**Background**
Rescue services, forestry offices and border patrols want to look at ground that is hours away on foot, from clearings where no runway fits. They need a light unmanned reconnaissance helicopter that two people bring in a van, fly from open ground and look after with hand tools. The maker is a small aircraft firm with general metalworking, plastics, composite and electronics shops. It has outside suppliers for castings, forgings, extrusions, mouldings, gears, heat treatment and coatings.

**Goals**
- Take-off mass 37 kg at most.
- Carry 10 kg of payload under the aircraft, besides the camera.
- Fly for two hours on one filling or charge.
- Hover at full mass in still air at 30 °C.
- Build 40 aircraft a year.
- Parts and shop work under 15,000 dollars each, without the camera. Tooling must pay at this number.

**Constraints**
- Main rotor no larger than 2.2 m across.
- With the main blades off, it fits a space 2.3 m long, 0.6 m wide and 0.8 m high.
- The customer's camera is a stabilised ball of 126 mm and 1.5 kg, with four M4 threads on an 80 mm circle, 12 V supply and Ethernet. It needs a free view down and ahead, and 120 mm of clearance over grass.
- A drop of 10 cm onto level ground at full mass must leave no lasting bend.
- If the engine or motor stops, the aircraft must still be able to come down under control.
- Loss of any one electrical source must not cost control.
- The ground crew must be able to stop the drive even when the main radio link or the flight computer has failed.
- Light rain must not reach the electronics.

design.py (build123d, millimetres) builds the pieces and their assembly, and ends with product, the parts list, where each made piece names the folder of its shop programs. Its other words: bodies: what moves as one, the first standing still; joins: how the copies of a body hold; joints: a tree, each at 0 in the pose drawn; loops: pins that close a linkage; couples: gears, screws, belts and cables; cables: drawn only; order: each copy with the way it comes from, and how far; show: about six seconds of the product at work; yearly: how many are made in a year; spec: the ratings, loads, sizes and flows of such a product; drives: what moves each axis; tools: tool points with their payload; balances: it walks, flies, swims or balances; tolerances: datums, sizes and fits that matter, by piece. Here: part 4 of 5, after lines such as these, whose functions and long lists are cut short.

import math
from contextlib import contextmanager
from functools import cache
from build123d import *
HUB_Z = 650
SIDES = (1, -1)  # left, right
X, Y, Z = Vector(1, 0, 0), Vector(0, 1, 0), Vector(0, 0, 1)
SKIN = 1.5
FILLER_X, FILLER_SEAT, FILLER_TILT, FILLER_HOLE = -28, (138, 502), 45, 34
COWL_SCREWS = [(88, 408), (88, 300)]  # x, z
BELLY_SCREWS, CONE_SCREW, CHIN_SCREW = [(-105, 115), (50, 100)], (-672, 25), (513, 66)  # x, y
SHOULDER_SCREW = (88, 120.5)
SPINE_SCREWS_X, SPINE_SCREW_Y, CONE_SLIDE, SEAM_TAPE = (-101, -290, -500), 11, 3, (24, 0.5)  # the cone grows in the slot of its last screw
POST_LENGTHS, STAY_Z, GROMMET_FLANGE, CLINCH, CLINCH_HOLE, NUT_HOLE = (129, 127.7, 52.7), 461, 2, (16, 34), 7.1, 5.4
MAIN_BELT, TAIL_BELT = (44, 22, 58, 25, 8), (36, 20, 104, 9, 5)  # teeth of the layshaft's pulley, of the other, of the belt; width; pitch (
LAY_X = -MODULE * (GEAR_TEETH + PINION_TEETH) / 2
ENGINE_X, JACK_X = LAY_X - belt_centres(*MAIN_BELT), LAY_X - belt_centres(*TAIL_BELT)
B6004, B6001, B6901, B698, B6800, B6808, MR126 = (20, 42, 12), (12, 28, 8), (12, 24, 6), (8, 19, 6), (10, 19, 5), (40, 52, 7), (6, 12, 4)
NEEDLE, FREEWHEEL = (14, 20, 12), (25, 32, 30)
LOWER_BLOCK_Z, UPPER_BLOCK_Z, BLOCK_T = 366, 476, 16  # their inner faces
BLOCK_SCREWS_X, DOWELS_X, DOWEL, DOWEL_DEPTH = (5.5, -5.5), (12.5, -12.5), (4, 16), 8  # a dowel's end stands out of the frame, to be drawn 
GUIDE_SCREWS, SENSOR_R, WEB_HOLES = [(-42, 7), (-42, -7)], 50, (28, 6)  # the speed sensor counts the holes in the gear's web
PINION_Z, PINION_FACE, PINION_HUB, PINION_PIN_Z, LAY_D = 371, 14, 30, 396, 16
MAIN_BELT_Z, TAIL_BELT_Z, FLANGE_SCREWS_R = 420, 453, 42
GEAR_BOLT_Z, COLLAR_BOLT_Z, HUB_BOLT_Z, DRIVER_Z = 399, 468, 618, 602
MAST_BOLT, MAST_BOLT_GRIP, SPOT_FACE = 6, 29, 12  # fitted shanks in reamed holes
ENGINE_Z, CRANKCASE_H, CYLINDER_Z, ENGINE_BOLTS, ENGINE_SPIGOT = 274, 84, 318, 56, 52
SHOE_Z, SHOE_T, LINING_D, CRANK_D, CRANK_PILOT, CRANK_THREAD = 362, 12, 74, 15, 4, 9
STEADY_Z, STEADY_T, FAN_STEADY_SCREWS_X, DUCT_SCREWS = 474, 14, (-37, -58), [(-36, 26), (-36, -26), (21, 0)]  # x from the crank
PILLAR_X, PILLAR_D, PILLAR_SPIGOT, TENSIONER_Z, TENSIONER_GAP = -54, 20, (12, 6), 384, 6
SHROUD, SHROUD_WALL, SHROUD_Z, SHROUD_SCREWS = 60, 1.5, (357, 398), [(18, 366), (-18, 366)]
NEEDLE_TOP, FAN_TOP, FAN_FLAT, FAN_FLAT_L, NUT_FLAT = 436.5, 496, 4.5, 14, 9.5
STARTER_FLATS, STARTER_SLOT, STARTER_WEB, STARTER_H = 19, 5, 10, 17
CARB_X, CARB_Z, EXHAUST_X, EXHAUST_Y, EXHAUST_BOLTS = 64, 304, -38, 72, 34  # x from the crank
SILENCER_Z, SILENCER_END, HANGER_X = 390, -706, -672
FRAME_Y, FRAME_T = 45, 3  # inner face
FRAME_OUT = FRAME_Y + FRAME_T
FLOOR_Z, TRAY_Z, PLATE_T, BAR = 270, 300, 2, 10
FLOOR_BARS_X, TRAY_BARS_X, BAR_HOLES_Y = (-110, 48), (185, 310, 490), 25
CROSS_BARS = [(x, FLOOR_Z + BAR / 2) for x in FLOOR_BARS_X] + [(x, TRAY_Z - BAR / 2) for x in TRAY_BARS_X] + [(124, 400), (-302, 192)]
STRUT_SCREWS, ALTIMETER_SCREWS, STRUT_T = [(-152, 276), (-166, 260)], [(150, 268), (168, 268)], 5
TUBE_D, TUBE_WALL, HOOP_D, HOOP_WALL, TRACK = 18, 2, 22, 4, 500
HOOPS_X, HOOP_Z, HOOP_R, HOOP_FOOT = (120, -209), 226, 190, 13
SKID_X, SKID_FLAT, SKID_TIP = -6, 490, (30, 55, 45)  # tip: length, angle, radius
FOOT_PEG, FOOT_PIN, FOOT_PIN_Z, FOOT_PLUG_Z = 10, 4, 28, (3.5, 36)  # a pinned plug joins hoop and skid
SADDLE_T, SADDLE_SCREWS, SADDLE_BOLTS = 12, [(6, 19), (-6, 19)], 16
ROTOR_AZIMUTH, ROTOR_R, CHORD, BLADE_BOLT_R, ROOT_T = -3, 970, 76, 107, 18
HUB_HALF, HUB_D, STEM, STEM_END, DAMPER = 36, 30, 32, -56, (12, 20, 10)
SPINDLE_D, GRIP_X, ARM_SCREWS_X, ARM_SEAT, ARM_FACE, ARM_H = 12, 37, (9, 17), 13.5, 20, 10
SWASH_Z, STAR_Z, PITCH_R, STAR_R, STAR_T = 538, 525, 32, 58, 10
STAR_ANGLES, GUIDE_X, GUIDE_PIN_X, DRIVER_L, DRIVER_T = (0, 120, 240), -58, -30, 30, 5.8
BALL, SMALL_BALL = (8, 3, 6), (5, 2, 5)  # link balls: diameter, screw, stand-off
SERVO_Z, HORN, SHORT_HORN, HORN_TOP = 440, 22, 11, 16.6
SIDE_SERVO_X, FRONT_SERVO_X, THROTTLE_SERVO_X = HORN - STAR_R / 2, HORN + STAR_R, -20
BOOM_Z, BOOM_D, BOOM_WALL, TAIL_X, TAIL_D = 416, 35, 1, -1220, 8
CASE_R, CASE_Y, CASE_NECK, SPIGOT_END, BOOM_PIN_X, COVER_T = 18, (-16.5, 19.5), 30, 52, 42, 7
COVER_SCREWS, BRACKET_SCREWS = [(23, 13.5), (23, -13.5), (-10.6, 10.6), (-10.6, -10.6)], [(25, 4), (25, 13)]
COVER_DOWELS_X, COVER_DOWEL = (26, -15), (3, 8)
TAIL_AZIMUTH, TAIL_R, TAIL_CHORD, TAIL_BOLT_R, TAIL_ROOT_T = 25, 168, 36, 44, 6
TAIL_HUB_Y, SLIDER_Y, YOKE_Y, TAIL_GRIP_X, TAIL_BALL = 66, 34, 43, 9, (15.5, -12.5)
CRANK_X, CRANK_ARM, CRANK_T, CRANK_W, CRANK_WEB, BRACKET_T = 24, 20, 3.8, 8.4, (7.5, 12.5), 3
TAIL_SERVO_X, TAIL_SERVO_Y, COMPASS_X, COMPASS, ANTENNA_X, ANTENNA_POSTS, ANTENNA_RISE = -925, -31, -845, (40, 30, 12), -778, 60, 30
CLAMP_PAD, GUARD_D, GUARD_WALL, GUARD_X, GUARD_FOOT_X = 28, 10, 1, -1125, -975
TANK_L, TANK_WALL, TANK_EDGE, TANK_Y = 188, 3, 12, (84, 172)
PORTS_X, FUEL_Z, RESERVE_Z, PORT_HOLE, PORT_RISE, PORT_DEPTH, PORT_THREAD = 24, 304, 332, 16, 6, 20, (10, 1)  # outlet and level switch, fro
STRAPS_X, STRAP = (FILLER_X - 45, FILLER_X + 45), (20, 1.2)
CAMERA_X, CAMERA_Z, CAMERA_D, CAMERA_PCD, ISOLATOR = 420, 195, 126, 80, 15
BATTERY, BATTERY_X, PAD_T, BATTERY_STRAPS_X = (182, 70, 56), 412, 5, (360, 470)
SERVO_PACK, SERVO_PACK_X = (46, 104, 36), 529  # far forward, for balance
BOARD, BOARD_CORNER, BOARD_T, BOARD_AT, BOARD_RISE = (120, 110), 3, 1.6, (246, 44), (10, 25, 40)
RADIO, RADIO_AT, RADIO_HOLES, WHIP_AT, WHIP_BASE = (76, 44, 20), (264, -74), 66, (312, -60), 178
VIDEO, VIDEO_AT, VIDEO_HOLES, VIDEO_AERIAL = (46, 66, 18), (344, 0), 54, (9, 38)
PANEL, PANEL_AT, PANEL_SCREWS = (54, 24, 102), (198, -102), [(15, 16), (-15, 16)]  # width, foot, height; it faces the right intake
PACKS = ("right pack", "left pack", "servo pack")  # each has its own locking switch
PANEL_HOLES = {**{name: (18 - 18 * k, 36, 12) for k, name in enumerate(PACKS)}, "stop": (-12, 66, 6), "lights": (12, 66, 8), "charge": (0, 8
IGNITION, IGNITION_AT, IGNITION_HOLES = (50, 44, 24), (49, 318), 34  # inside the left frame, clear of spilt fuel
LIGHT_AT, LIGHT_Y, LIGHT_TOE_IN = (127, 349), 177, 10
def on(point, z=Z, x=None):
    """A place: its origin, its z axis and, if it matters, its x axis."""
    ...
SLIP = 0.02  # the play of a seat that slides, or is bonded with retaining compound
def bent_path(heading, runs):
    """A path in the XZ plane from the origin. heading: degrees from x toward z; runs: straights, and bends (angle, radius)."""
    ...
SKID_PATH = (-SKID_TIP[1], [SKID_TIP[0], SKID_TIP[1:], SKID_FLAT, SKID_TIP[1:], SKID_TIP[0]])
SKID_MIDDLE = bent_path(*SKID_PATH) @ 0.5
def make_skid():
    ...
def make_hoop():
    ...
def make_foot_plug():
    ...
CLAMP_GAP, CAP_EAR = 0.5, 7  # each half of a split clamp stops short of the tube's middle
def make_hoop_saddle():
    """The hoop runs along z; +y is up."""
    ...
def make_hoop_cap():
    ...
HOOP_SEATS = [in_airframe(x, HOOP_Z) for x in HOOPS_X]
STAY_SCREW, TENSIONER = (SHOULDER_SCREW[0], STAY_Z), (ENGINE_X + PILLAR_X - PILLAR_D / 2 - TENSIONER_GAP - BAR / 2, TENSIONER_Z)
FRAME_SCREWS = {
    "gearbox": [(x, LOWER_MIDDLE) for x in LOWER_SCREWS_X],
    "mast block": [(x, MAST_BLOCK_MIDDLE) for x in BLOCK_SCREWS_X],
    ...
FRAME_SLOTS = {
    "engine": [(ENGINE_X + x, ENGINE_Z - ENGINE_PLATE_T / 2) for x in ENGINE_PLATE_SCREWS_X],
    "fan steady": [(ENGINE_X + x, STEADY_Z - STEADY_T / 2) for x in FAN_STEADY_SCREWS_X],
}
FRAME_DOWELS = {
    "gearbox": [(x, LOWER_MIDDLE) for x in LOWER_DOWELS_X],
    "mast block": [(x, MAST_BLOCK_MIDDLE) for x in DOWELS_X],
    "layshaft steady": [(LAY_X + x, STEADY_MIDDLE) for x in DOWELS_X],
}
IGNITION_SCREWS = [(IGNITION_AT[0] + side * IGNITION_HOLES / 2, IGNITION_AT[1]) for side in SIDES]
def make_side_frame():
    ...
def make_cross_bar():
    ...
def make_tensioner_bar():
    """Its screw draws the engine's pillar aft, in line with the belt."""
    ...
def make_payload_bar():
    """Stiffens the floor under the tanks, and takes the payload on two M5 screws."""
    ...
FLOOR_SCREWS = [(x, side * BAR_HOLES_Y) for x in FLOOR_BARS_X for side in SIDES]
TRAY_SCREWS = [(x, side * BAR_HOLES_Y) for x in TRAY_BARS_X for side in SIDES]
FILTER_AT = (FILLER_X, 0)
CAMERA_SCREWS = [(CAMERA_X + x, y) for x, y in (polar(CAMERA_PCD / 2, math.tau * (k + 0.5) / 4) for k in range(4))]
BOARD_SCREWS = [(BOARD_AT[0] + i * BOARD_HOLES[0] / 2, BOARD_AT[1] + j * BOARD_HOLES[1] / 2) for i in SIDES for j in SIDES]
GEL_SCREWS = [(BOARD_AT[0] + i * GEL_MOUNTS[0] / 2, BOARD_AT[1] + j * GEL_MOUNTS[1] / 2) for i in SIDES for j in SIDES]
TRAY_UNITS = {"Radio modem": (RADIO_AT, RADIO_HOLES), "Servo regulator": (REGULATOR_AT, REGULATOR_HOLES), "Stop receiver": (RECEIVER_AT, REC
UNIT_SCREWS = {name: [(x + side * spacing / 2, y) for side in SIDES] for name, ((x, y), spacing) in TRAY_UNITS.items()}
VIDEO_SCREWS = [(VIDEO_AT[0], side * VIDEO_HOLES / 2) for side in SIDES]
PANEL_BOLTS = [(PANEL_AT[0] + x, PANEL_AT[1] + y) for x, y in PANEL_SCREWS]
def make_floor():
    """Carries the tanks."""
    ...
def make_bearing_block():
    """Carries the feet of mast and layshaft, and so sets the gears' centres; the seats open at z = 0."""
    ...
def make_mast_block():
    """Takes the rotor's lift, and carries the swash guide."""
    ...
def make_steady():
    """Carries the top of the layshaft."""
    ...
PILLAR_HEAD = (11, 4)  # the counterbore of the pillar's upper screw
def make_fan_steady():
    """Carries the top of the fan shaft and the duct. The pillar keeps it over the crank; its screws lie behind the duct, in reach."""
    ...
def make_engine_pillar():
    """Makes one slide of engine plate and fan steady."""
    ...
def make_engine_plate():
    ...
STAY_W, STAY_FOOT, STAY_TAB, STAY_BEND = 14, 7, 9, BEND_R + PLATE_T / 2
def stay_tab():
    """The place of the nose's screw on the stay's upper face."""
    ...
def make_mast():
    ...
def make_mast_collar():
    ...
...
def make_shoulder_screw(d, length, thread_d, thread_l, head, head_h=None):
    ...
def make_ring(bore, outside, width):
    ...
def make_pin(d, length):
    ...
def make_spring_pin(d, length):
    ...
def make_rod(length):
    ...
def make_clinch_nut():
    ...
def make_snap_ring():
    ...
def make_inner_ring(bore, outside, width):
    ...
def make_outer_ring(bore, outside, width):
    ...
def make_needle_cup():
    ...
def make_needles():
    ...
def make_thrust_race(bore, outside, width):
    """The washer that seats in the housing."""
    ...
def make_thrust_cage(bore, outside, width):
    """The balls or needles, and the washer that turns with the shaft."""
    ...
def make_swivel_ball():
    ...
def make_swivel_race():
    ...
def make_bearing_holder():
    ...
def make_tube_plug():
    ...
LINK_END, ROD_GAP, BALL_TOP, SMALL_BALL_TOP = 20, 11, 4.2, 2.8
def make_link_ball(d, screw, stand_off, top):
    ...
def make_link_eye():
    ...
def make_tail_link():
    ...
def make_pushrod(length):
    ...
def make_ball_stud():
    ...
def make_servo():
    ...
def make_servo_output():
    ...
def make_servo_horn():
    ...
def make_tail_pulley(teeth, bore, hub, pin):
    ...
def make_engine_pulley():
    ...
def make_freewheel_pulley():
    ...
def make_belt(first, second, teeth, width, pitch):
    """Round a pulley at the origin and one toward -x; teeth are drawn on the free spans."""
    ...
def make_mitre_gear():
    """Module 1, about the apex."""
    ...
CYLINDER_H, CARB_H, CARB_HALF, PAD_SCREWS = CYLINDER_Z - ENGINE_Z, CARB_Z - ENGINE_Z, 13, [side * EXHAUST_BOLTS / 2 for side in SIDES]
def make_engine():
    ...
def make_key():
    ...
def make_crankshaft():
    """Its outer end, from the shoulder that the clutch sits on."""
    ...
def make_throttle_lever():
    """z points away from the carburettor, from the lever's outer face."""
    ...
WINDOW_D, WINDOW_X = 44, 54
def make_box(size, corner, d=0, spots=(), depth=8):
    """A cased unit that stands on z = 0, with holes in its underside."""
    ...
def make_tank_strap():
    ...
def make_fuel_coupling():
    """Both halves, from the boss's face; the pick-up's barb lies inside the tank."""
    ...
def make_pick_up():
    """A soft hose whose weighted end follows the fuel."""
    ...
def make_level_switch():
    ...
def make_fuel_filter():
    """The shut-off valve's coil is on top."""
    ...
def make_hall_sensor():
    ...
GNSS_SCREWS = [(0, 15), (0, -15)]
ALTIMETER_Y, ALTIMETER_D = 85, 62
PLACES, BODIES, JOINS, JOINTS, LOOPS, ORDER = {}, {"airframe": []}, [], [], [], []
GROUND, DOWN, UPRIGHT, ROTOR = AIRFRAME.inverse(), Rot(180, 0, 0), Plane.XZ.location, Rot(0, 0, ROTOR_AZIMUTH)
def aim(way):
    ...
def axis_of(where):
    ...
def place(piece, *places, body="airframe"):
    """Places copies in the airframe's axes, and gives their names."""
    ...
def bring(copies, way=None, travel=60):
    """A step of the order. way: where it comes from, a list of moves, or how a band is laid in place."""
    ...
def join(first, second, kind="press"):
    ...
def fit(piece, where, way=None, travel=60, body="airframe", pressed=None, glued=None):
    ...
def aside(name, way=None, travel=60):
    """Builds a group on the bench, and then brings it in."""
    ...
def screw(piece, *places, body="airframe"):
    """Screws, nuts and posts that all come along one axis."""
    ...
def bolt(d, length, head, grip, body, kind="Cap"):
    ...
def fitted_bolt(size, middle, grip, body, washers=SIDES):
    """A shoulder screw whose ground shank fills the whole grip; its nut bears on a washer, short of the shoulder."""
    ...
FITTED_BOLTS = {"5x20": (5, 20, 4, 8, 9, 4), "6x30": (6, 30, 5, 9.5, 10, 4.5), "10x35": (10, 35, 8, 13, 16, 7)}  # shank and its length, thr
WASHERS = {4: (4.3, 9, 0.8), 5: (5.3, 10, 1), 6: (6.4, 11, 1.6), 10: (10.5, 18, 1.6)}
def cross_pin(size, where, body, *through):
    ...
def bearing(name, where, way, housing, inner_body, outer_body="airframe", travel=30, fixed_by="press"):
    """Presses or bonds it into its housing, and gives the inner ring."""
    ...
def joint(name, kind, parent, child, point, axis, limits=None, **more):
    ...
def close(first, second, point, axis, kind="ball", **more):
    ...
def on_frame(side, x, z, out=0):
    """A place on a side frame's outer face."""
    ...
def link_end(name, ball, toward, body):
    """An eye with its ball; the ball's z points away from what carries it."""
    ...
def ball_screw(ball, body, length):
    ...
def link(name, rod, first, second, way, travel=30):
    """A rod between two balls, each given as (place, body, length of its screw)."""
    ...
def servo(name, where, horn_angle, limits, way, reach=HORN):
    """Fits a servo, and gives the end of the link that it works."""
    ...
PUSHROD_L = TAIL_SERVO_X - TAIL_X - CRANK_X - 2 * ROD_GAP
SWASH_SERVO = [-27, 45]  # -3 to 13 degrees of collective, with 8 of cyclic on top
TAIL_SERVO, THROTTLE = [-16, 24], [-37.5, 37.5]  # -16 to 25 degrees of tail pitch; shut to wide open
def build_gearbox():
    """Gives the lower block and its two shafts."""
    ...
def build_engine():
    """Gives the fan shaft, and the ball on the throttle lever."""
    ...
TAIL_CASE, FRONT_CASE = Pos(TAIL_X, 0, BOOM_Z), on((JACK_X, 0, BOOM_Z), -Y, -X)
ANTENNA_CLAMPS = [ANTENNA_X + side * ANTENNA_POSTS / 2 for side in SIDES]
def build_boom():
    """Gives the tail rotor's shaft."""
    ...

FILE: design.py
# ---------------------------------------------------------------- Frame and landing gear
def dressed_frame(side, spots):
    frame = fit("Side frame", Pos(0, side * (FRAME_Y + FRAME_T / 2) + FRAME_T / 2) * UPRIGHT)
    for x, z in [*spots, STAY_SCREW]:
        fit("Clinch nut", on((x, side * FRAME_Y, z), Y * -side), Y * -side, 10, pressed=frame)
    for piece, (x, z) in zip(("Upper post", "Lower post"), COWL_SCREWS):
        fit(piece, on_frame(side, x, z), Y * side)
        screw("Button screw M4x10", on((x, side * FRAME_Y, z), Y * -side))


def fasten(side, group, part=None):
    """Dowels a part to one side frame, if its group has dowels, and screws it on."""
    for x, z in FRAME_DOWELS.get(group, []):
        fit("Dowel 4x16", on_frame(side, x, z, -FRAME_T - DOWEL_DEPTH), Y * side, 25, pressed=part)
    screw("Button screw M4x10", *[on_frame(side, x, z) for x, z in (FRAME_SCREWS | FRAME_SLOTS)[group]])


SADDLES_Y = {1: FRAME_Y, -1: SADDLE_T - FRAME_Y}


def hoop_saddles(side):
    saddles = place("Hoop saddle", *[Pos(x, SADDLES_Y[side], z) * UPRIGHT for x, z in HOOP_SEATS])
    bring(saddles, Y * -side, 30)
    fasten(side, "hoop saddles")
    return saddles


def build_frame():
    """Fastens the drive line to the right frame, part by part, and closes it with the left. Gives the servos' link ends, the tail rotor's shaft and the hoops' saddles."""
    dressed_frame(-1, STRUT_SCREWS)
    saddles, blocks = {-1: hoop_saddles(-1)}, {}
    horns = [servo("front servo", on((FRONT_SERVO_X, -FRAME_Y, SERVO_Z), Y, -X), 0, SWASH_SERVO, Y)]
    throttle = servo("throttle servo", on((THROTTLE_SERVO_X, -FRAME_Y, CARB_Z), Y, -X), 90, THROTTLE, Y)
    blocks["gearbox"], mast, layshaft = build_gearbox()
    fasten(-1, "gearbox", blocks["gearbox"])
    fan_shaft, lever = build_engine()
    fasten(-1, "engine")
    output = build_boom()
    fasten(-1, "boom")
    link("throttle link", "Rod M3x90", throttle, lever, [Z * 13, Y * 160])
    fit("Main belt", Pos(LAY_X, 0, MAIN_BELT_Z), "wound")  # it drops over both pulleys, which have no upper flange yet
    flange = Pos(LAY_X, 0, MAIN_BELT_Z + MAIN_BELT[3] / 2 + 0.5)
    fit("Pulley flange", flange, [Z * 18, (X + Y) * 4, Z * 9.5, Y * 11, Z * 30], body="freewheel")
    screw("Button screw M3x6", *[flange * Pos(x, y, PLATE_T) for x, y in FLANGE_SCREWS], body="freewheel")
    fit("Tail belt", Pos(LAY_X, 0, TAIL_BELT_Z), "wound")
    with aside("mast block", Z, 180):
        blocks["mast block"] = fit("Mast block", Pos(0, 0, UPPER_BLOCK_Z))
        join(bearing("Bearing 6004", Pos(0, 0, UPPER_BLOCK_Z), -Z, blocks["mast block"], "rotor"), mast)
    fasten(-1, "mast block", blocks["mast block"])
    with aside("layshaft steady", Z):
        blocks["layshaft steady"] = fit("Steady", Pos(LAY_X, 0, UPPER_BLOCK_Z) * DOWN)
        join(bearing("Bearing 6001", Pos(LAY_X, 0, UPPER_BLOCK_Z), -Z, blocks["layshaft steady"], "layshaft"), layshaft)
    fasten(-1, "layshaft steady", blocks["layshaft steady"])
    top = Pos(ENGINE_X, 0, STEADY_Z)
    with aside("fan steady", Z):
        steady = fit("Fan steady", top)
        join(bearing("Bearing 6001", top * Pos(0, 0, -B6001[2]), Z, steady, "crank"), fan_shaft)
    screw("Button screw M6x16", top * Pos(PILLAR_X, 0, -PILLAR_HEAD[1]))
    fasten(-1, "fan steady")
    bring(place("Cross bar", *[Pos(x, 0, z) for x, z in CROSS_BARS]) + place("Tensioner bar", Pos(TENSIONER[0], 0, TENSIONER[1])), Y, 120)  # a spanner on its flats holds each
    fasten(-1, "bars")
    with aside("left frame", Y, 120):
        dressed_frame(1, ALTIMETER_SCREWS)
        saddles[1] = hoop_saddles(1)
        fit("Ignition unit", on((IGNITION_AT[0], FRAME_Y, IGNITION_AT[1]), -Y, X), -Y)
        screw("Button screw M4x10", *[on_frame(1, x, z) for x, z in IGNITION_SCREWS])
    for group in (*blocks, "boom", "bars"):
        fasten(1, group, blocks.get(group))
    fit("Cap screw M4x30", on((TENSIONER[0] - BAR / 2, 0, TENSIONER[1]), -X), -X, 200)  # tensions the main belt, before the slots' screws are tightened
    for group in FRAME_SLOTS:
        fasten(1, group)
    for side, name in zip(SIDES, ("left servo", "right servo")):
        horns.append(servo(name, on_frame(side, SIDE_SERVO_X, SERVO_Z), 0, SWASH_SERVO, Y * side))
        fit("Cylinder shroud", Pos(ENGINE_X, side * FRAME_OUT, SHROUD_Z[0]) * Rot(0, 0, 90 - 90 * side), Y * side)
        screw("Button screw M3x6", *[on_frame(side, ENGINE_X + x, z, SHROUD_WALL) for x, z in SHROUD_SCREWS])
    fit("Duct", top, Z, 160)
    screw("Button screw M4x10", *[top * Pos(x, y, 3) for x, y in DUCT_SCREWS])
    fit("Fan", top, Z, body="crank")
    fit("Starter hexagon", Pos(ENGINE_X, 0, FAN_TOP), Z, body="crank")
    screw("Cap screw M6x16", Pos(ENGINE_X, 0, FAN_TOP + STARTER_WEB), body="crank")
    return horns, output, saddles


def build_landing_gear(saddles):
    path = bent_path(*SKID_PATH)
    with aside("landing gear", -Z, 80):
        hoops = place("Hoop", *[GROUND * on((x, -TRACK / 2, HOOP_FOOT), Z, Y) for x in HOOPS_X])
        bring(hoops)
        for side in SIDES:
            feet, plugs = [GROUND * Pos(x, side * TRACK / 2) for x in HOOPS_X], []
            for foot, hoop in zip(feet, hoops):
                plugs.append(fit("Foot plug", foot, -axis_of(foot), 40))
                cross_pin("4x18", foot * on((0, 0, FOOT_PIN_Z), X), "airframe", hoop, plugs[-1])
            where = GROUND * Pos(SKID_X - SKID_MIDDLE.X, side * TRACK / 2, TUBE_D / 2 - SKID_MIDDLE.Z)
            skid = fit("Skid", where, -axis_of(where))
            for foot, plug in zip(feet, plugs):
                cross_pin("4x18", foot * on((0, 0, TUBE_D / 2), Y * side), "airframe", skid, plug)
            for end, sense in ((0, -1), (1, 1)):
                plug = where * on(path @ end, path % end * sense)
                fit("Tube plug", plug, axis_of(plug), 20, pressed=skid)
    for side, y in SADDLES_Y.items():
        for (x, z), hoop, saddle in zip(HOOP_SEATS, hoops, saddles[side]):
            join(fit("Hoop cap", Pos(x, y, z) * UPRIGHT * Rot(0, 0, 180), -Z, 30), hoop, "clamp")
            join(saddle, hoop, "clamp")
            screw("Cap screw M4x16", *[Pos(x + end * SADDLE_BOLTS, y - SADDLE_T / 2, z - CAP_EAR) * DOWN for end in SIDES])


# ---------------------------------------------------------------- Rotor head
def feathering(name, grip, rotor, sizes, thrust, web):
    """A grip on two ball bearings, which slide on their shaft, so that the thrust bearing takes all the blade's pull. A hardened washer and a cap screw hold it on."""
    piece, radial, size, shim, shim_t, retainer, fastener = sizes
    out, body = axis_of(grip), dict(body=name)
    with aside(name, out, 80):
        housing = fit(piece, grip, **body)
        bearing(radial, grip, -out, housing, rotor, name, fixed_by="glue")
        bring(place(f"{piece} thrust race", grip * Pos(0, 0, web), **body) + place(f"{piece} thrust cage", grip * Pos(0, 0, web), body=rotor), out, 80)
        fit(shim, grip * Pos(0, 0, web + thrust[2]), out, 80, rotor)
        bearing(radial, grip * Pos(0, 0, web + thrust[2] + shim_t), out, housing, rotor, name, 80, "glue")
    joint(name, "hinge", rotor, name, grip.position, -out)
    end = grip * Pos(0, 0, web + thrust[2] + shim_t + size[2])
    fit(f"{piece} retainer", end, out, 60, rotor)
    screw(fastener, end * Pos(0, 0, retainer[2]), body=rotor)


GRIPS = [ROTOR * Pos(0, 0, HUB_Z) * Rot(0, 0, azimuth) for azimuth in (0, 180)]
RING_BALLS = [ROTOR * Pos(0, 0, SWASH_Z) * Rot(0, 0, azimuth) * on((PITCH_R, 0, 0), X) for azimuth in (0, 90, 180, 270)]


def driver_elbow(blade):
    return blade * on((DRIVER_L, 0, DRIVER_Z - HUB_Z), Y, X)


def build_swashplate(horns):
    centre, star = ROTOR * Pos(0, 0, SWASH_Z), Pos(0, 0, STAR_Z)
    bush = star * on((GUIDE_X + PLATE_T / 2, 0, 0), -X)
    fit("Swash guide", on((GUIDE_X, 0, UPPER_BLOCK_Z + BLOCK_T), Z, -Y), Z)
    screw("Button screw M4x10", *[Pos(x, y, UPPER_BLOCK_Z + BLOCK_T + PLATE_T) for x, y in GUIDE_SCREWS])
    with aside("swashplate", Z, 140):
        fixed = fit("Swash star", star, body="star")
        inner = bearing("Swash bearing", star * Pos(0, 0, -STAR_T / 2), -Z, fixed, "swash ring", "star")
        ring = fit("Swash ring", centre, Z, body="swash ring", pressed=inner)
        join(fit("Snap ring", centre * Pos(0, 0, RING_SEAT - SNAP_RING[2]), -Z, 20, "swash ring"), ring, "snap")
        keepers = [star * Pos(x, y, -STAR_T / 2) * DOWN for x, y in KEEPERS]
        bring(place("Keeper washer", *keepers, body="star"), -Z, 20)
        screw("Button screw M3x6", *[keeper * Pos(0, 0, 0.8) for keeper in keepers], body="star")
        swivel = place("Swivel race", centre, body="swash ring") + place("Swivel ball", centre, body="swash slider")
        bring(swivel, Z)
        join(swivel[0], ring)
        fit("Guide pin", star * on((GUIDE_PIN_X, 0, 0), -X), -X, body="star", glued=fixed)
        fit("Guide bush", bush, -X, body="guide bush")
        for k, (blade, ball) in enumerate(zip(GRIPS, RING_BALLS[::2]), 1):
            name, elbow = f"driver link {k}", driver_elbow(blade)
            down = (ball.position - elbow.position).normalized()
            with aside(name, axis_of(ball)):
                fit("Driver swivel", on(elbow.position, axis_of(elbow), down), body=name)
                fit("Rod M3x55", on(elbow.position - down * 2, -down), down, body=name)
                link_end(name, ball, elbow.position, "swash ring")
            ball_screw(ball, "swash ring", 16)
            close(name, "swash ring", ball.position, axis_of(ball))
    joint("collective", "slide", "rotor", "swash slider", centre.position, Z)
    joint("cyclic", "ball", "swash slider", "swash ring", centre.position, Z)
    joint("swash bearing", "hinge", "swash ring", "star", centre.position, Z)
    joint("guide bush", "slide", "star", "guide bush", bush.position, X)
    close("airframe", "guide bush", bush.position, X, "slot", along=aim(Z))
    for horn, angle, way in zip(horns, STAR_ANGLES, ([X * 12, Y * 12, Z * 120], Y, -Y)):
        link(horn[1].replace("servo", "link"), "Rod M3x65", horn, (star * Rot(0, 0, angle) * on((STAR_R, 0, 0), X), "star", 16), way)


def build_head():
    rotor = dict(body="rotor")
    with aside("rotor head", Z):
        hub = fit("Hub", GRIPS[0], **rotor)
        for blade in GRIPS:
            fit("Damper", blade * on((HUB_HALF - DAMPER[2], 0, 0), X), Plane(blade).x_dir, pressed=hub, **rotor)
        spindle = fit("Spindle", GRIPS[0] * on((0, 0, 0), X), Plane(ROTOR).x_dir, 120, **rotor)
        for k, blade in enumerate(GRIPS, 1):
            grip, name = blade * on((GRIP_X, 0, 0), X, Y), f"blade {k}"
            join(f"Damper-{k}", spindle)
            fit("Shim 12", grip * Pos(0, 0, HUB_HALF - GRIP_X), axis_of(grip), **rotor)
            feathering(name, grip, "rotor", ("Grip", "Bearing 6901", B6901, "Shim 12", 1, RETAINER, "Cap screw M8x20"), THRUST, GRIP_WEB)
            fit("Pitch arm", blade, -Plane(blade).y_dir, body=name)
            screw("Button screw M4x12", *[blade * on((GRIP_X + x, -ARM_FACE, 0), -Y) for x in ARM_SCREWS_X], body=name)
    fitted_bolt("6x30", ROTOR * on((0, 0, HUB_BOLT_Z), -Y), MAST_BOLT_GRIP, "rotor", [-1])
    for k, blade in enumerate(GRIPS, 1):
        arm, name, elbow = f"driver arm {k}", f"driver link {k}", driver_elbow(blade)
        pivot, across = elbow * Pos(-DRIVER_L, 0, STEM / 2), axis_of(elbow)
        fit("Driver arm", pivot * Pos(0, 0, 0.1), across, body=arm)
        screw("Shoulder screw M4x5", pivot, **rotor)
        screw("Button screw M3x6", elbow * Pos(0, 0, SWIVEL[0][-1][1]), body=name)
        joint(arm, "hinge", "rotor", arm, pivot.position, across)
        joint(name, "hinge", arm, name, elbow.position, across)
    for k, (blade, ball) in enumerate(zip(GRIPS, RING_BALLS[::-2]), 1):
        link(f"pitch link {k}", "Rod M3x90", (ball, "swash ring", 16), (blade * on((0, -PITCH_R, 0), -Y), f"blade {k}", 16), axis_of(ball))


def hang_blade(kind, bush, grip, reach, size, flat, body):
    root = grip * on((0, 0, reach), Y, Z)
    with aside(f"{body} with its bushes", axis_of(grip)):
        cores = [fit(f"{kind} blade", root, body=body)]
        if kind == "Main":
            cores.append(fit("Nose weight", root * Pos(WEIGHT_AT), -Plane(root).y_dir, 20, body, glued=cores[0]))
        spar = fit(f"{kind} spar", root, "wound", body=body)  # wet with epoxy, as is the skin; both cure in the mould, and then for 8 hours at 80 C
        for core in cores:
            join(spar, core, "glue")
        join(fit(f"{kind} skin", root, "wound", body=body, glued=spar), cores[0], "glue")
        for face in (root, root * DOWN):
            fit(bush, face, axis_of(face), 20, body, glued=spar)
    fitted_bolt(size, root, 2 * flat, body)


# ---------------------------------------------------------------- Tail
def build_tail(output):
    turning_with, slider = dict(body="tail rotor"), dict(body="pitch slider")
    centre = TAIL_CASE * Rot(0, TAIL_AZIMUTH, 0) * on((0, -TAIL_HUB_Y, 0), Z, -X)
    blades = [centre * Rot(0, azimuth, 0) for azimuth in (0, 180)]
    ring = TAIL_CASE * Pos(0, -SLIDER_Y) * UPRIGHT * Rot(0, 0, math.degrees(math.asin((CRANK_X - CRANK_REACH) / STUD_R)))
    crank = TAIL_CASE * Pos(CRANK_X, -SLIDER_Y)
    faces = [on((0, 0, side * (CASE_R + BRACKET_T)), Z * side) for side in SIDES]
    for side, face in zip(SIDES, faces):
        fit("Crank bracket", TAIL_CASE * Pos(0, 0, side * (CASE_R + BRACKET_T / 2) - BRACKET_T / 2), Z * side)
        screw("Cap screw M3x8", *[TAIL_CASE * Pos(x, y) * face for x, y in BRACKET_SCREWS])
    fit("Bellcrank", crank, -Y, body="bellcrank")
    for face in faces:
        screw("Shoulder screw M3x3", crank * face)
    with aside("pitch slider", -Y):
        housing = fit("Pitch ring", ring, body="pitch ring")
        inner = bearing("Bearing 6800", ring * Pos(0, 0, -3), Y, housing, "pitch slider", "pitch ring", fixed_by="glue")
        sleeve = fit("Pitch sleeve", ring, Y, glued=inner, **slider)
        fit("Pitch yoke", centre * on((0, YOKE_Y - TAIL_HUB_Y, 0), Y, Z), -Y, glued=sleeve, **slider)
    for side in SIDES:
        stud = ring * on((0, side * RING_LUG, 0), Y * side)
        fit("Ball stud", stud, axis_of(stud), 20, "pitch ring")
    hub = fit("Tail hub", centre, -Y, **turning_with)
    cross_pin("2.5x14", centre * on((0, 0, 0), X), "tail rotor", hub, output)
    joint("tail pitch", "turn-slide", "tail rotor", "pitch slider", ring.position, -Y)
    joint("pitch ring", "hinge", "pitch slider", "pitch ring", ring.position, Y)
    for k, blade in enumerate(blades, 1):
        grip, name, rod = blade * Pos(0, 0, TAIL_GRIP_X), f"tail blade {k}", f"tail link {k}"
        feathering(name, grip, "tail rotor", ("Tail grip", "Bearing MR126", MR126, "Shim 6", 0.5, TAIL_RETAINER, "Cap screw M4x10"), TAIL_THRUST, TAIL_GRIP_WEB)
        ball = blade * on((TAIL_BALL[1], 0, TAIL_BALL[0]), -X, -Y)
        pivot = ball * Pos(TAIL_HUB_Y - YOKE_Y, 0)
        bring(place("Tail link", ball, body=rod) + place("Tail link ball", ball, body=name), axis_of(ball), 20)
        screw("Cap screw M2x12", ball * Pos(0, 0, SMALL_BALL_TOP), body=name)
        screw("Shoulder screw M2x5", pivot * Pos(0, 0, -LINK_T / 2 - 0.1), **slider)
        joint(rod, "hinge", "pitch slider", rod, pivot.position, axis_of(ball))
        close(rod, name, ball.position, axis_of(ball))
        hang_blade("Tail", "Tail root bush", grip, TAIL_BOLT_R - TAIL_GRIP_X, "5x20", TAIL_GRIP_FLAT, name)
    joint("bellcrank", "hinge", "airframe", "bellcrank", crank.position, Z)
    close("bellcrank", "pitch ring", (ring * Pos(0, -STUD_R)).position, X, "slot", along=aim(Z))
    horn = servo("tail servo", on((TAIL_SERVO_X, TAIL_SERVO_Y, BOOM_Z + SERVO_SEAT), -Z, X), -90, TAIL_SERVO, -Z, SHORT_HORN)
    link("pushrod", "Pushrod", horn, (crank * Pos(0, CRANK_ARM, -PUSHROD_DROP) * DOWN, "bellcrank", 14), -Z)
    with aside("tail guard", -Z):
        guard = fit("Tail guard", Pos(GUARD_X, 0, BOOM_Z - SOCKET_FLOOR))
        fit("Guard plug", on((GUARD_FOOT_X, 0, BOOM_Z - CLAMP_PAD - GUARD_D / 2), X, Z), X, 40, glued=guard)
    screw("Cap screw M4x20", Pos(GUARD_FOOT_X, 0, BOOM_Z - CLAMP_PAD - GUARD_D) * DOWN)


def build_exhaust():
    hanger = Pos(HANGER_X, 0, BOOM_Z - CLAMP_PAD - PLATE_T)
    with aside("hanger", -Z):
        strip = fit("Silencer hanger", hanger)
        for side in SIDES:
            fit("Long clinch standoff", hanger * Pos(0, side * CONE_SCREW[1], PLATE_T) * DOWN, Z, pressed=strip)
    screw("Button screw M4x10", hanger * DOWN)
    for side in SIDES:
        port = Pos(ENGINE_X + EXHAUST_X, side * EXHAUST_Y, CYLINDER_Z)
        can = fit("Silencer", port, Y * side, 80)
        screw("Cap screw M5x12", *[port * on((-4, y, 0), -X) for y in PAD_SCREWS])
        join(fit("Heat wrap", port, "wound"), can, "tie")
        screw("Shoulder screw M4x4", hanger * Pos(0, side * (EXHAUST_Y - SILENCER_LUG), PLATE_T) * DOWN)
        plug, mouth = f"{'left' if side > 0 else 'right'} exhaust plug", (SILENCER_END, side * EXHAUST_Y, SILENCER_Z)
        stopper = fit("Exhaust plug", on(mouth, -X), -X, body=plug)
        joint(plug, "slide", "airframe", plug, mouth, -X, [0, 30], comes_out=True, holds_by=[stopper, can])  # pulled before the start, and put back when cold


# ---------------------------------------------------------------- Tanks, electrics and sensors
TRAY_TOP = TRAY_Z + PLATE_T
PLATE_Z = TRAY_TOP + ISOLATOR
BOARDS_Z = [PLATE_Z + PLATE_T + sum(BOARD_RISE[: k + 1]) + k * BOARD_T for k in range(3)]  # power board, autopilot board, hood
TANKS = [Pos(FILLER_X, 0) * Rot(0, 0, turn_by) for turn_by in (0, 180)]


def build_tanks():
    under = Pos(0, 0, FLOOR_Z - PLATE_T)
    with aside("floor", -Z, 150):
        floor = fit("Floor", under)
        for x, y in BELLY_SCREWS:
            for side in SIDES:
                fit("Clinch standoff", Pos(x, side * y, FLOOR_Z) * DOWN, Z, pressed=floor)
        fit("Fuel filter", Pos(*FILTER_AT, FLOOR_Z), Z)
        screw("Button screw M4x10", under * Pos(*FILTER_AT) * DOWN)
    bring(place("Payload bar", *[under * Pos(x, 0, -BAR / 2) for x in FLOOR_BARS_X]), -Z)
    screw("Cap screw M4x20", *[under * Pos(x, y, -BAR) * DOWN for x, y in FLOOR_SCREWS])
    for side, where in zip(SIDES, TANKS):
        with aside(f"{'left' if side > 0 else 'right'} tank", Y * side, 120):
            tank, neck, ports = fit("Tank", where), where * TANK_FILLER, [where * port for port in TANK_PORTS]
            for piece, seat in (("Filler neck", neck), *[("Tank boss", port) for port in ports]):
                join(fit(piece, seat, axis_of(seat), 20), tank, "weld")
            outlet, _ = [fit(piece, port * Pos(0, 0, PORT_RISE), Y * -side, 30) for piece, port in zip(("Fuel coupling", "Level switch"), ports)]
            fit("Pick-up", where * on((PORTS_X, TANK_Y[0] - PORT_RISE + PORT_DEPTH + 0.5, FUEL_Z), Z, Y), "threaded", pressed=outlet)
        for x in STRAPS_X:
            strap = fit("Tank strap", Pos(x - FILLER_X, 0) * where, "threaded")
            join(strap, tank, "tie")  # every strap is drawn tight through its buckle, and closes by hook and loop
            join(strap, floor, "tie")


def on_panel(name):
    x, z, _ = PANEL_HOLES[name]
    return on((PANEL_AT[0] + x, PANEL_AT[1], TRAY_TOP + z), -Y, Z)


def build_panel():
    fit("Switch panel", Pos(*PANEL_AT, TRAY_TOP), Z)
    for x, y in PANEL_BOLTS:
        bolt(4, 12, Pos(x, y, TRAY_TOP + PLATE_T), 2 * PLATE_T, "airframe", "Button")
    for name, case, lever, nut, pivot in (*[(pack, "Master switch", "Master lever", "Master nut", 6) for pack in PACKS], ("stop", "Stop switch", "Switch lever", "Switch nut", 3.3)):
        handle, body = on_panel(name) * Pos(0, 0, pivot) * Rot(0, 10, 0), f"{name} switch"
        bring(place(case, on_panel(name)) + place(lever, handle, body=body), Y, 30)
        screw(nut, on_panel(name))
        joint(body, "hinge", "airframe", body, handle.position, Plane(handle).y_dir, [-20, 0])
    for name, socket, nut in (("lights", "Light socket", "Thin nut M8"), ("charge", "Charge socket", "Socket nut")):
        fit(socket, on_panel(name), -Y, 20)
        screw(nut, on_panel(name) * Pos(0, 0, -PLATE_T) * DOWN)

def build_avionics():
    under, top = lambda x, y: Pos(x, y, TRAY_Z) * DOWN, lambda x, y: Pos(x, y, TRAY_TOP)
    camera = Pos(CAMERA_X, 0, CAMERA_Z)
    stowed = camera * Rot(0, 0, 180)
    with aside("tray", [Z * 70, X * 350]):
        tray = fit("Tray", Pos(0, 0, TRAY_Z))
        build_panel()
        bring(place("Gel mount", *[top(x, y) for x, y in GEL_SCREWS]), Z)
        screw("Lock nut M4", *[under(x, y) for x, y in GEL_SCREWS])
        for piece, (at, _) in TRAY_UNITS.items():
            fit(piece, top(*at), Z)
            screw("Button screw M3x6", *[under(x, y) for x, y in UNIT_SCREWS[piece]])
        fit("Video transmitter", under(*VIDEO_AT), -Z)
        screw("Button screw M3x6", *[top(x, y) for x, y in VIDEO_SCREWS])
    screw("Button screw M4x10", *[top(x, y) for x, y in TRAY_SCREWS])
    with aside("board plate", Z):
        fit("Board plate", Pos(*BOARD_AT, PLATE_Z))
        bring(place("Board standoff", *[Pos(x, y, PLATE_Z + PLATE_T) for x, y in BOARD_SCREWS]), Z)
        screw("Button screw M3x6", *[Pos(x, y, PLATE_Z) * DOWN for x, y in BOARD_SCREWS])
    screw("Button screw M4x6", *[Pos(x, y, PLATE_Z + PLATE_T) for x, y in GEL_SCREWS])
    for piece, z, fastener in zip(("Power board", "Autopilot board", "Hood"), BOARDS_Z, ("Stacking standoff", "Hood standoff", "Button screw M3x6")):
        fit(piece, Pos(*BOARD_AT, z), Z, 90)
        screw(fastener, *[Pos(x, y, z + BOARD_T) for x, y in BOARD_SCREWS])
    with aside("camera", -Z, 80):
        bring(place("Camera base", camera) + place("Camera yoke", stowed, body="camera yoke") + place("Camera head", stowed, body="camera head") + place("Camera window", stowed * on((WINDOW_X, 0, 0), X), body="camera head"))
        screw("Isolator", *[Pos(x, y, TRAY_Z - ISOLATOR) for x, y in CAMERA_SCREWS])
    screw("Button screw M4x6", *[top(x, y) for x, y in CAMERA_SCREWS])
    joint("camera pan", "hinge", "airframe", "camera yoke", camera.position, Z)
    joint("camera tilt", "hinge", "camera yoke", "camera head", camera.position, Y, [-90, 10])
    bring(place("Whip base", under(*WHIP_AT)) + place("Whip", under(*WHIP_AT) * Pos(0, 0, WHIP_BASE) * Rot(0, 0, -30)), -Z)
    screw("Thin nut M6", top(*WHIP_AT))
    fit("Battery pad", top(0, 0), Z, glued=tray)
    packs = [fit("Battery", top(BATTERY_X, side * BATTERY[1] / 2) * Pos(0, 0, PAD_T), Z, 80) for side in SIDES]
    straps = [(fit("Battery strap", Pos(x, 0, TRAY_Z), "threaded"), packs) for x in BATTERY_STRAPS_X]
    packs = [fit("Servo battery", top(SERVO_PACK_X, 0), Z, 80)]
    for strap, held in straps + [(fit("Servo battery strap", Pos(SERVO_PACK_X, 0, TRAY_Z), "threaded"), packs)]:
        for pack in held:
            join(strap, pack, "tie")


ANTENNA_Z = BOOM_Z + CLAMP_PAD + ANTENNA_RISE


def build_sensors():
    x, y, z = SONAR_AT
    with aside("height sensor", [Y * -60, Z * -160]):
        strut = Pos(x, -FRAME_OUT, z) * UPRIGHT
        fit("Sonar foot", Pos(x, y, z))
        fit("Sonar", Pos(x, y, z) * DOWN, -Z)
        screw("Cap screw M3x14", *[Pos(x + dx, y + dy, z + BAR) for dx, dy in SONAR_SCREWS])
        fit("Sonar strut", strut, -Y)
        screw("Button screw M4x12", *[strut * Pos(dx, dz, STRUT_T) for dx, dz in SONAR_FOOT_SCREWS])
    screw("Button screw M4x10", *[on_frame(-1, x, z, STRUT_T) for x, z in STRUT_SCREWS])
    with aside("altimeter", Y, 100):
        fit("Altimeter bracket", Pos(0, FRAME_OUT + STRUT_T) * UPRIGHT)
        fit("Altimeter", on((ALTIMETER_TOP[0], ALTIMETER_Y, ALTIMETER_TOP[1]), ALTIMETER_WAY, Y.cross(ALTIMETER_WAY)), Y)
        screw("Button screw M4x12", *[on((x, FRAME_OUT, z), -Y) for x, z in ALTIMETER_BOLTS])
    screw("Button screw M4x10", *[on_frame(1, x, z, STRUT_T) for x, z in ALTIMETER_SCREWS])
    screw("Antenna post", *[Pos(x, 0, BOOM_Z + CLAMP_PAD) for x in ANTENNA_CLAMPS])
    deck = Pos(ANTENNA_X, 0, ANTENNA_Z)
    with aside("satellite antenna", Z):
        fit("Antenna plate", deck)
        fit("Satellite antenna", deck * Pos(0, 0, PLATE_T), Z)
        screw("Button screw M3x6", *[deck * Pos(x, y) * DOWN for x, y in GNSS_SCREWS])
    screw("Button screw M4x6", *[Pos(x, 0, ANTENNA_Z + PLATE_T) for x in ANTENNA_CLAMPS])
    pad = on((COMPASS_X, -CLAMP_PAD, BOOM_Z), -Y, X)
    fit("Compass", pad, -Y)
    screw("Cap screw M4x20", pad * Pos(0, 0, COMPASS[2]))


# ---------------------------------------------------------------- Shell and blades
def build_shell():
    seat = lambda post_end: post_end * Pos(0, 0, GROMMET_FLANGE + SKIN)
    nose_mounts, body_mounts = {}, {}
    for side, turn_by in zip(SIDES, (0, 180)):
        nose_mounts[side] = [seat(on_frame(side, x, z, length)) for length, (x, z) in zip(POST_LENGTHS, COWL_SCREWS)]
        stay = Pos(SHOULDER_SCREW[0], 0) * Rot(0, 0, turn_by + 90) * Pos(FRAME_OUT + PLATE_T / 2, 0, STAY_Z - STAY_FOOT)
        with aside(f"stay {SIDES.index(side) + 1}", Y * side):
            nut = stay * stay_tab() * Pos(0, 0, -PLATE_T) * DOWN
            fit("Clinch nut", nut, axis_of(nut), 6, pressed=fit("Shoulder stay", stay))
        screw("Button screw M4x8", on_frame(side, *STAY_SCREW, PLATE_T))
        chin = Pos(CHIN_SCREW[0], side * CHIN_SCREW[1], TRAY_Z)
        fit("Chin post", chin * DOWN, -Z)
        screw("Button screw M4x10", chin * Pos(0, 0, PLATE_T))
        nose_mounts[side] += [seat(stay * stay_tab()), seat(chin * DOWN * Pos(0, 0, POST_LENGTHS[2]))]
        feet = [(x, y, FLOOR_Z - CLINCH[0]) for x, y in BELLY_SCREWS] + [(*CONE_SCREW, BOOM_Z - CLAMP_PAD - CLINCH[1])]
        body_mounts[side] = [seat(Pos(x, side * y, z) * DOWN) for x, y, z in feet]

    def grommets(mounts):
        for mount in mounts:
            grommet = fit("Grommet", mount, axis_of(mount), 15)
            fit("Grommet sleeve", mount * Pos(0, 0, -SKIN - GROMMET_FLANGE), axis_of(mount), 15, pressed=grommet)

    def screws(mounts):
        for mount in mounts:
            fit("Washer M4", mount * Pos(0, 0, GROMMET_FLANGE), axis_of(mount), 15)
            screw("Button screw M4x12", mount * Pos(0, 0, GROMMET_FLANGE + WASHERS[4][2]))

    def spine_straps():
        for k, (where, mount) in enumerate(zip(spine, spine_mounts[1]), 1):
            under = where * Pos(0, 0, -SKIN - GROMMET_FLANGE - PLATE_T)
            with aside(f"spine strap {k}", -axis_of(where), 20):
                strap = fit("Spine strap", under)
                for side in SIDES:
                    fit("Clinch nut", under * Pos(0, side * SPINE_SCREW_Y) * DOWN, -axis_of(where), 6, pressed=strap)
            screws([mount])

    spine = [spine_seat(x) for x in SPINE_SCREWS_X]
    spine_mounts = {side: [where * Pos(0, side * SPINE_SCREW_Y) for where in spine] for side in SIDES}
    halves = list(zip(SIDES, ("Left", "Right")))
    for (side, hand), tank in zip(halves, TANKS):
        filler = tank * TANK_FILLER
        with aside(f"{hand.lower()} body", Y * side, 220):
            fit(f"{hand} body", Pos())
            grommets(body_mounts[side] + spine_mounts[side])
            if side > 0:
                spine_straps()
        screws(body_mounts[side] + spine_mounts[side] * (side < 0))
        fit("Filler grommet", filler, axis_of(filler), 30)
        with aside(f"{hand.lower()} cap", axis_of(filler), 30):
            cap = fit("Filler cap", filler)
            fit("Cap seal", filler * Pos(0, 0, CAP_SHOULDER - CAP_SEAL[2]), -axis_of(filler), 20)
            fit("Breather", filler * Pos(0, 0, CAP[0][0][1]), -axis_of(filler), 20, pressed=cap)
    with aside("nose", X, 560):
        left = fit("Left nose", Pos())
        right = fit("Right nose", Pos(), -Y, glued=left)
        join(fit("Seam tape", Pos(), -X, 560, glued=left), right, "glue")
        for (side, hand), half in zip(halves, (left, right)):
            grommets(nose_mounts[side])
            lens = on((LIGHT_AT[0], side * LIGHT_Y, LIGHT_AT[1]), Y * side, X) * Rot(0, LIGHT_TOE_IN, 0)
            fit("Position light", lens, axis_of(lens), 20, glued=half)
    screws(nose_mounts[1] + nose_mounts[-1])
    fit("Light plug", on_panel("lights") * Pos(0, 0, 2), -Y, 12)  # through the intake; it comes away with the nose
    for k, blade in enumerate(GRIPS, 1):
        hang_blade("Main", "Root bush", blade * on((GRIP_X, 0, 0), X, Y), BLADE_BOLT_R - GRIP_X, "10x35", GRIP_FLAT, f"blade {k}")


horns, output, saddles = build_frame()
build_landing_gear(saddles)
build_swashplate(horns)
build_head()
build_tanks()
build_tail(output)
build_exhaust()
build_avionics()
build_sensors()
build_shell()


def placed(name, piece):
    return [where * piece for where in PLACES[name]]


if __name__ == "__main__":
    assembly = Compound(children=[
        *placed("Side frame", make_side_frame()),  # Side frame
        *placed("Clinch nut", make_clinch_nut()),  # Clinch nut
        *placed("Servo", make_servo()),  # Servo
        *placed("Servo output", make_servo_output()),  # Servo output
        *placed("Button screw M3x6", make_button_screw(3, 6)),  # Button screw M3x6
        *placed("Servo horn", make_servo_horn()),  # Servo horn
        *placed("Bearing block", make_bearing_block()),  # Bearing block
        *placed("Bearing 6004 inner ring", make_inner_ring(*B6004)),  # Bearing 6004 inner ring
        *placed("Bearing 6004 outer ring", make_outer_ring(*B6004)),  # Bearing 6004 outer ring
        *placed("Bearing 6001 inner ring", make_inner_ring(*B6001)),  # Bearing 6001 inner ring
        *placed("Bearing 6001 outer ring", make_outer_ring(*B6001)),  # Bearing 6001 outer ring
        *placed("Gear pan", make_gear_pan()),  # Gear pan
        *placed("Gear lid", make_gear_lid()),  # Gear lid
        *placed("Cap screw M4x30", make_cap_screw(4, 30)),  # Cap screw M4x30
        *placed("Hall sensor", make_hall_sensor()),  # Hall sensor
        *placed("Thin nut M8", make_nut(8, 13, 4)),  # Thin nut M8
        *placed("Gear hub", make_gear_hub()),  # Gear hub
        *placed("Main gear", make_main_gear()),  # Main gear
        *placed("Button screw M5x10", make_button_screw(5, 10)),  # Button screw M5x10
        *placed("Lock nut M4", make_nut(4, 7, 3.2, 5)),  # Lock nut M4
        *placed("Mast", make_mast()),  # Mast
        *placed("Fitted bolt 6x30", make_shoulder_screw(*FITTED_BOLTS["6x30"])),  # Fitted bolt 6x30
        *placed("Washer M6", make_ring(*WASHERS[6])),  # Washer M6
        *placed("Lock nut M5", make_nut(5, 8, 4.7, 6.2)),  # Lock nut M5
        *placed("Mast collar", make_mast_collar()),  # Mast collar
        *placed("Layshaft", make_layshaft()),  # Layshaft
        *placed("Pinion", make_pinion()),  # Pinion
        *placed("Spring pin 5x28", make_spring_pin(5, 28)),  # Spring pin 5x28
        *placed("Thrust washer", make_ring(FREEWHEEL[0] + 0.1, 42, 1)),  # Thrust washer
        *placed("Pulley 44", make_freewheel_pulley()),  # Pulley 44
        *placed("Pulley flange", make_pulley_flange()),  # Pulley flange
        *placed("Freewheel", make_ring(*FREEWHEEL)),  # Freewheel
        *placed("Pulley 36", make_tail_pulley(TAIL_BELT[0], LAY_D + SLIP, PINION_HUB, 4)),  # Pulley 36
        *placed("Spring pin 4x28", make_spring_pin(4, 28)),  # Spring pin 4x28
        *placed("Dowel 4x16", make_pin(*DOWEL)),  # Dowel 4x16
        *placed("Engine plate", make_engine_plate()),  # Engine plate
        *placed("Engine", make_engine()),  # Engine
        *placed("Crankshaft", make_crankshaft()),  # Crankshaft
        *placed("Throttle lever", make_throttle_lever()),  # Throttle lever
        *placed("Cap screw M6x16", make_cap_screw(6, 16)),  # Cap screw M6x16
        *placed("Key", make_key()),  # Key
        *placed("Clutch shoe", make_clutch_shoe()),  # Clutch shoe
        *placed("Fan shaft", make_fan_shaft()),  # Fan shaft
        *placed("Clutch bell", make_clutch_bell()),  # Clutch bell
        *placed("Clutch lining", make_ring(LINING_D, LINING_D + 1.94, SHOE_T + 2)),  # Clutch lining
        *placed("Needle cup", make_needle_cup()),  # Needle cup
        *placed("Needles", make_needles()),  # Needles
        *placed("Pulley 22", make_engine_pulley()),  # Pulley 22
        *placed("Fan spacer", make_fan_spacer()),  # Fan spacer
        *placed("Engine pillar", make_engine_pillar()),  # Engine pillar
        *placed("Boom", make_boom()),  # Boom
        *placed("Boom clamp", make_boom_clamp()),  # Boom clamp
        *placed("Cap screw M3x14", make_cap_screw(3, 14)),  # Cap screw M3x14
        *placed("Servo clamp", make_servo_clamp()),  # Servo clamp
        *placed("Guard socket", make_guard_socket()),  # Guard socket
        *placed("Tail shaft", make_tail_shaft()),  # Tail shaft
        *placed("Bearing holder", make_bearing_holder()),  # Bearing holder
        *placed("Bearing 6800 inner ring", make_inner_ring(*B6800)),  # Bearing 6800 inner ring
        *placed("Bearing 6800 outer ring", make_outer_ring(*B6800)),  # Bearing 6800 outer ring
        *placed("Mitre case", make_mitre_case()),  # Mitre case
        *placed("Bearing 698 inner ring", make_inner_ring(*B698)),  # Bearing 698 inner ring
        *placed("Bearing 698 outer ring", make_outer_ring(*B698)),  # Bearing 698 outer ring
        *placed("Stub shaft", make_stub_shaft()),  # Stub shaft
        *placed("Spring pin 3x12", make_spring_pin(3, 12)),  # Spring pin 3x12
        *placed("Mitre gear", make_mitre_gear()),  # Mitre gear
        *placed("Spring pin 2.5x14", make_spring_pin(2.5, 14)),  # Spring pin 2.5x14
        *placed("Jackshaft", make_jackshaft()),  # Jackshaft
        *placed("Mitre spacer", make_mitre_spacer()),  # Mitre spacer
        *placed("Mitre cover", make_mitre_cover()),  # Mitre cover
        *placed("Dowel 3x8", make_pin(*COVER_DOWEL)),  # Dowel 3x8
        *placed("Button screw M4x6", make_button_screw(4, 6)),  # Button screw M4x6
        *placed("Pulley 20", make_tail_pulley(TAIL_BELT[1], TAIL_D + SLIP, 16, 2.5)),  # Pulley 20
        *placed("Output shaft", make_output_shaft()),  # Output shaft
        *placed("Boom saddle", make_boom_saddle()),  # Boom saddle
        *placed("Boom cap", make_boom_cap()),  # Boom cap
        *placed("Cap screw M4x16", make_cap_screw(4, 16)),  # Cap screw M4x16
        *placed("Rod M3x90", make_rod(90)),  # Rod M3x90
        *placed("Link eye", make_link_eye()),  # Link eye
        *placed("Link ball", make_link_ball(*BALL, BALL_TOP)),  # Link ball
        *placed("Main belt", make_belt(*MAIN_BELT)),  # Main belt
        *placed("Tail belt", make_belt(*TAIL_BELT)),  # Tail belt
        *placed("Mast block", make_mast_block()),  # Mast block
        *placed("Steady", make_steady()),  # Steady
        *placed("Fan steady", make_fan_steady()),  # Fan steady
        *placed("Button screw M6x16", make_button_screw(6, 16)),  # Button screw M6x16
        *placed("Tensioner bar", make_tensioner_bar()),  # Tensioner bar
        *placed("Cross bar", make_cross_bar()),  # Cross bar
        *placed("Hoop saddle", make_hoop_saddle()),  # Hoop saddle
        *placed("Button screw M4x10", make_button_screw(4, 10)),  # Button screw M4x10
        *placed("Duct", make_duct()),  # Duct
        *placed("Cylinder shroud", make_cylinder_shroud()),  # Cylinder shroud
        *placed("Fan", make_fan()),  # Fan
        *placed("Starter hexagon", make_starter_hexagon()),  # Starter hexagon
        *placed("Hoop", make_hoop()),  # Hoop
        *placed("Foot plug", make_foot_plug()),  # Foot plug
        *placed("Spring pin 4x18", make_spring_pin(FOOT_PIN, TUBE_D)),  # Spring pin 4x18
        *placed("Skid", make_skid()),  # Skid
        *placed("Tube plug", make_tube_plug()),  # Tube plug
        *placed("Hoop cap", make_hoop_cap()),  # Hoop cap
        *placed("Swash guide", make_swash_guide()),  # Swash guide
        *placed("Swash star", make_swash_star()),  # Swash star
        *placed("Swash bearing inner ring", make_inner_ring(*B6808)),  # Swash bearing inner ring
        *placed("Swash bearing outer ring", make_outer_ring(*B6808)),  # Swash bearing outer ring
        *placed("Swash ring", make_swash_ring()),  # Swash ring
        *placed("Snap ring", make_snap_ring()),  # Snap ring
        *placed("Keeper washer", make_ring(3.2, 9, 0.8)),  # Keeper washer
        *placed("Swivel race", make_swivel_race()),  # Swivel race
        *placed("Swivel ball", make_swivel_ball()),  # Swivel ball
        *placed("Guide pin", make_pin(4, 36)),  # Guide pin
        *placed("Guide bush", make_guide_bush()),  # Guide bush
        *placed("Driver swivel", make_driver_swivel()),  # Driver swivel
        *placed("Rod M3x55", make_rod(55)),  # Rod M3x55
        *placed("Cap screw M3x16", make_cap_screw(3, 16)),  # Cap screw M3x16
        *placed("Rod M3x65", make_rod(65)),  # Rod M3x65
        *placed("Hub", make_hub()),  # Hub
        *placed("Damper", make_ring(*DAMPER)),  # Damper
        *placed("Spindle", make_spindle()),  # Spindle
        *placed("Shim 12", make_ring(12.05, 16, 1)),  # Shim 12
        *placed("Grip", make_grip()),  # Grip
        *placed("Bearing 6901 inner ring", make_inner_ring(*B6901)),  # Bearing 6901 inner ring
        *placed("Bearing 6901 outer ring", make_outer_ring(*B6901)),  # Bearing 6901 outer ring
        *placed("Grip thrust race", make_thrust_race(*THRUST)),  # Grip thrust race
        *placed("Grip thrust cage", make_thrust_cage(*THRUST)),  # Grip thrust cage
        *placed("Grip retainer", make_ring(*RETAINER)),  # Grip retainer
        *placed("Cap screw M8x20", make_cap_screw(8, 20)),  # Cap screw M8x20
        *placed("Pitch arm", make_pitch_arm()),  # Pitch arm
        *placed("Button screw M4x12", make_button_screw(4, 12)),  # Button screw M4x12
        *placed("Driver arm", make_driver_arm()),  # Driver arm
        *placed("Shoulder screw M4x5", make_shoulder_screw(5, 6, 4, 5, 9)),  # Shoulder screw M4x5
        *placed("Floor", make_floor()),  # Floor
        *placed("Clinch standoff", make_ring(4, CLINCH_HOLE, CLINCH[0])),  # Clinch standoff
        *placed("Fuel filter", make_fuel_filter()),  # Fuel filter
        *placed("Ignition unit", make_box(IGNITION, 2, 4, [(side * IGNITION_HOLES / 2, 0) for side in SIDES], 9)),  # Ignition unit
        *placed("Payload bar", make_payload_bar()),  # Payload bar
        *placed("Cap screw M4x20", make_cap_screw(4, 20)),  # Cap screw M4x20
        *placed("Tank", make_tank()),  # Tank
        *placed("Filler neck", make_filler_neck()),  # Filler neck
        *placed("Tank boss", make_tank_boss()),  # Tank boss
        *placed("Fuel coupling", make_fuel_coupling()),  # Fuel coupling
        *placed("Level switch", make_level_switch()),  # Level switch
        *placed("Pick-up", make_pick_up()),  # Pick-up
        *placed("Tank strap", make_tank_strap()),  # Tank strap
        *placed("Pitch ring", make_pitch_ring()),  # Pitch ring
        *placed("Pitch sleeve", make_pitch_sleeve()),  # Pitch sleeve
        *placed("Pitch yoke", make_pitch_yoke()),  # Pitch yoke
        *placed("Ball stud", make_ball_stud()),  # Ball stud
        *placed("Tail hub", make_tail_hub()),  # Tail hub
        *placed("Tail grip", make_tail_grip()),  # Tail grip
        *placed("Bearing MR126 inner ring", make_inner_ring(*MR126)),  # Bearing MR126 inner ring
        *placed("Bearing MR126 outer ring", make_outer_ring(*MR126)),  # Bearing MR126 outer ring
        *placed("Tail grip thrust race", make_thrust_race(*TAIL_THRUST)),  # Tail grip thrust race
        *placed("Tail grip thrust cage", make_thrust_cage(*TAIL_THRUST)),  # Tail grip thrust cage
        *placed("Shim 6", make_ring(6.05, 8, 0.5)),  # Shim 6
        *placed("Tail grip retainer", make_ring(*TAIL_RETAINER)),  # Tail grip retainer
        *placed("Cap screw M4x10", make_cap_screw(4, 10)),  # Cap screw M4x10
        *placed("Button screw M4x8", make_button_screw(4, 8)),  # Button screw M4x8
        *placed("Tail link", make_tail_link()),  # Tail link
        *placed("Tail link ball", make_link_ball(*SMALL_BALL, SMALL_BALL_TOP)),  # Tail link ball
        *placed("Cap screw M2x12", make_cap_screw(2, 12)),  # Cap screw M2x12
        *placed("Shoulder screw M2x5", make_shoulder_screw(3, LINK_T + 0.2, 2, 5, 4.5)),  # Shoulder screw M2x5
        *placed("Tail blade", make_tail_blade()),  # Tail blade
        *placed("Tail spar", make_tail_spar()),  # Tail spar
        *placed("Tail skin", make_tail_skin()),  # Tail skin
        *placed("Tail root bush", make_tail_root_bush()),  # Tail root bush
        *placed("Fitted bolt 5x20", make_shoulder_screw(*FITTED_BOLTS["5x20"])),  # Fitted bolt 5x20
        *placed("Washer M5", make_ring(*WASHERS[5])),  # Washer M5
        *placed("Crank bracket", make_crank_bracket()),  # Crank bracket
        *placed("Cap screw M3x8", make_cap_screw(3, 8)),  # Cap screw M3x8
        *placed("Bellcrank", make_bellcrank()),  # Bellcrank
        *placed("Shoulder screw M3x3", make_shoulder_screw(4, 4, 3, 3, 7)),  # Shoulder screw M3x3
        *placed("Pushrod", make_pushrod(PUSHROD_L)),  # Pushrod
        *placed("Tail guard", make_tail_guard()),  # Tail guard
        *placed("Guard plug", make_guard_plug()),  # Guard plug
        *placed("Silencer hanger", make_silencer_hanger()),  # Silencer hanger
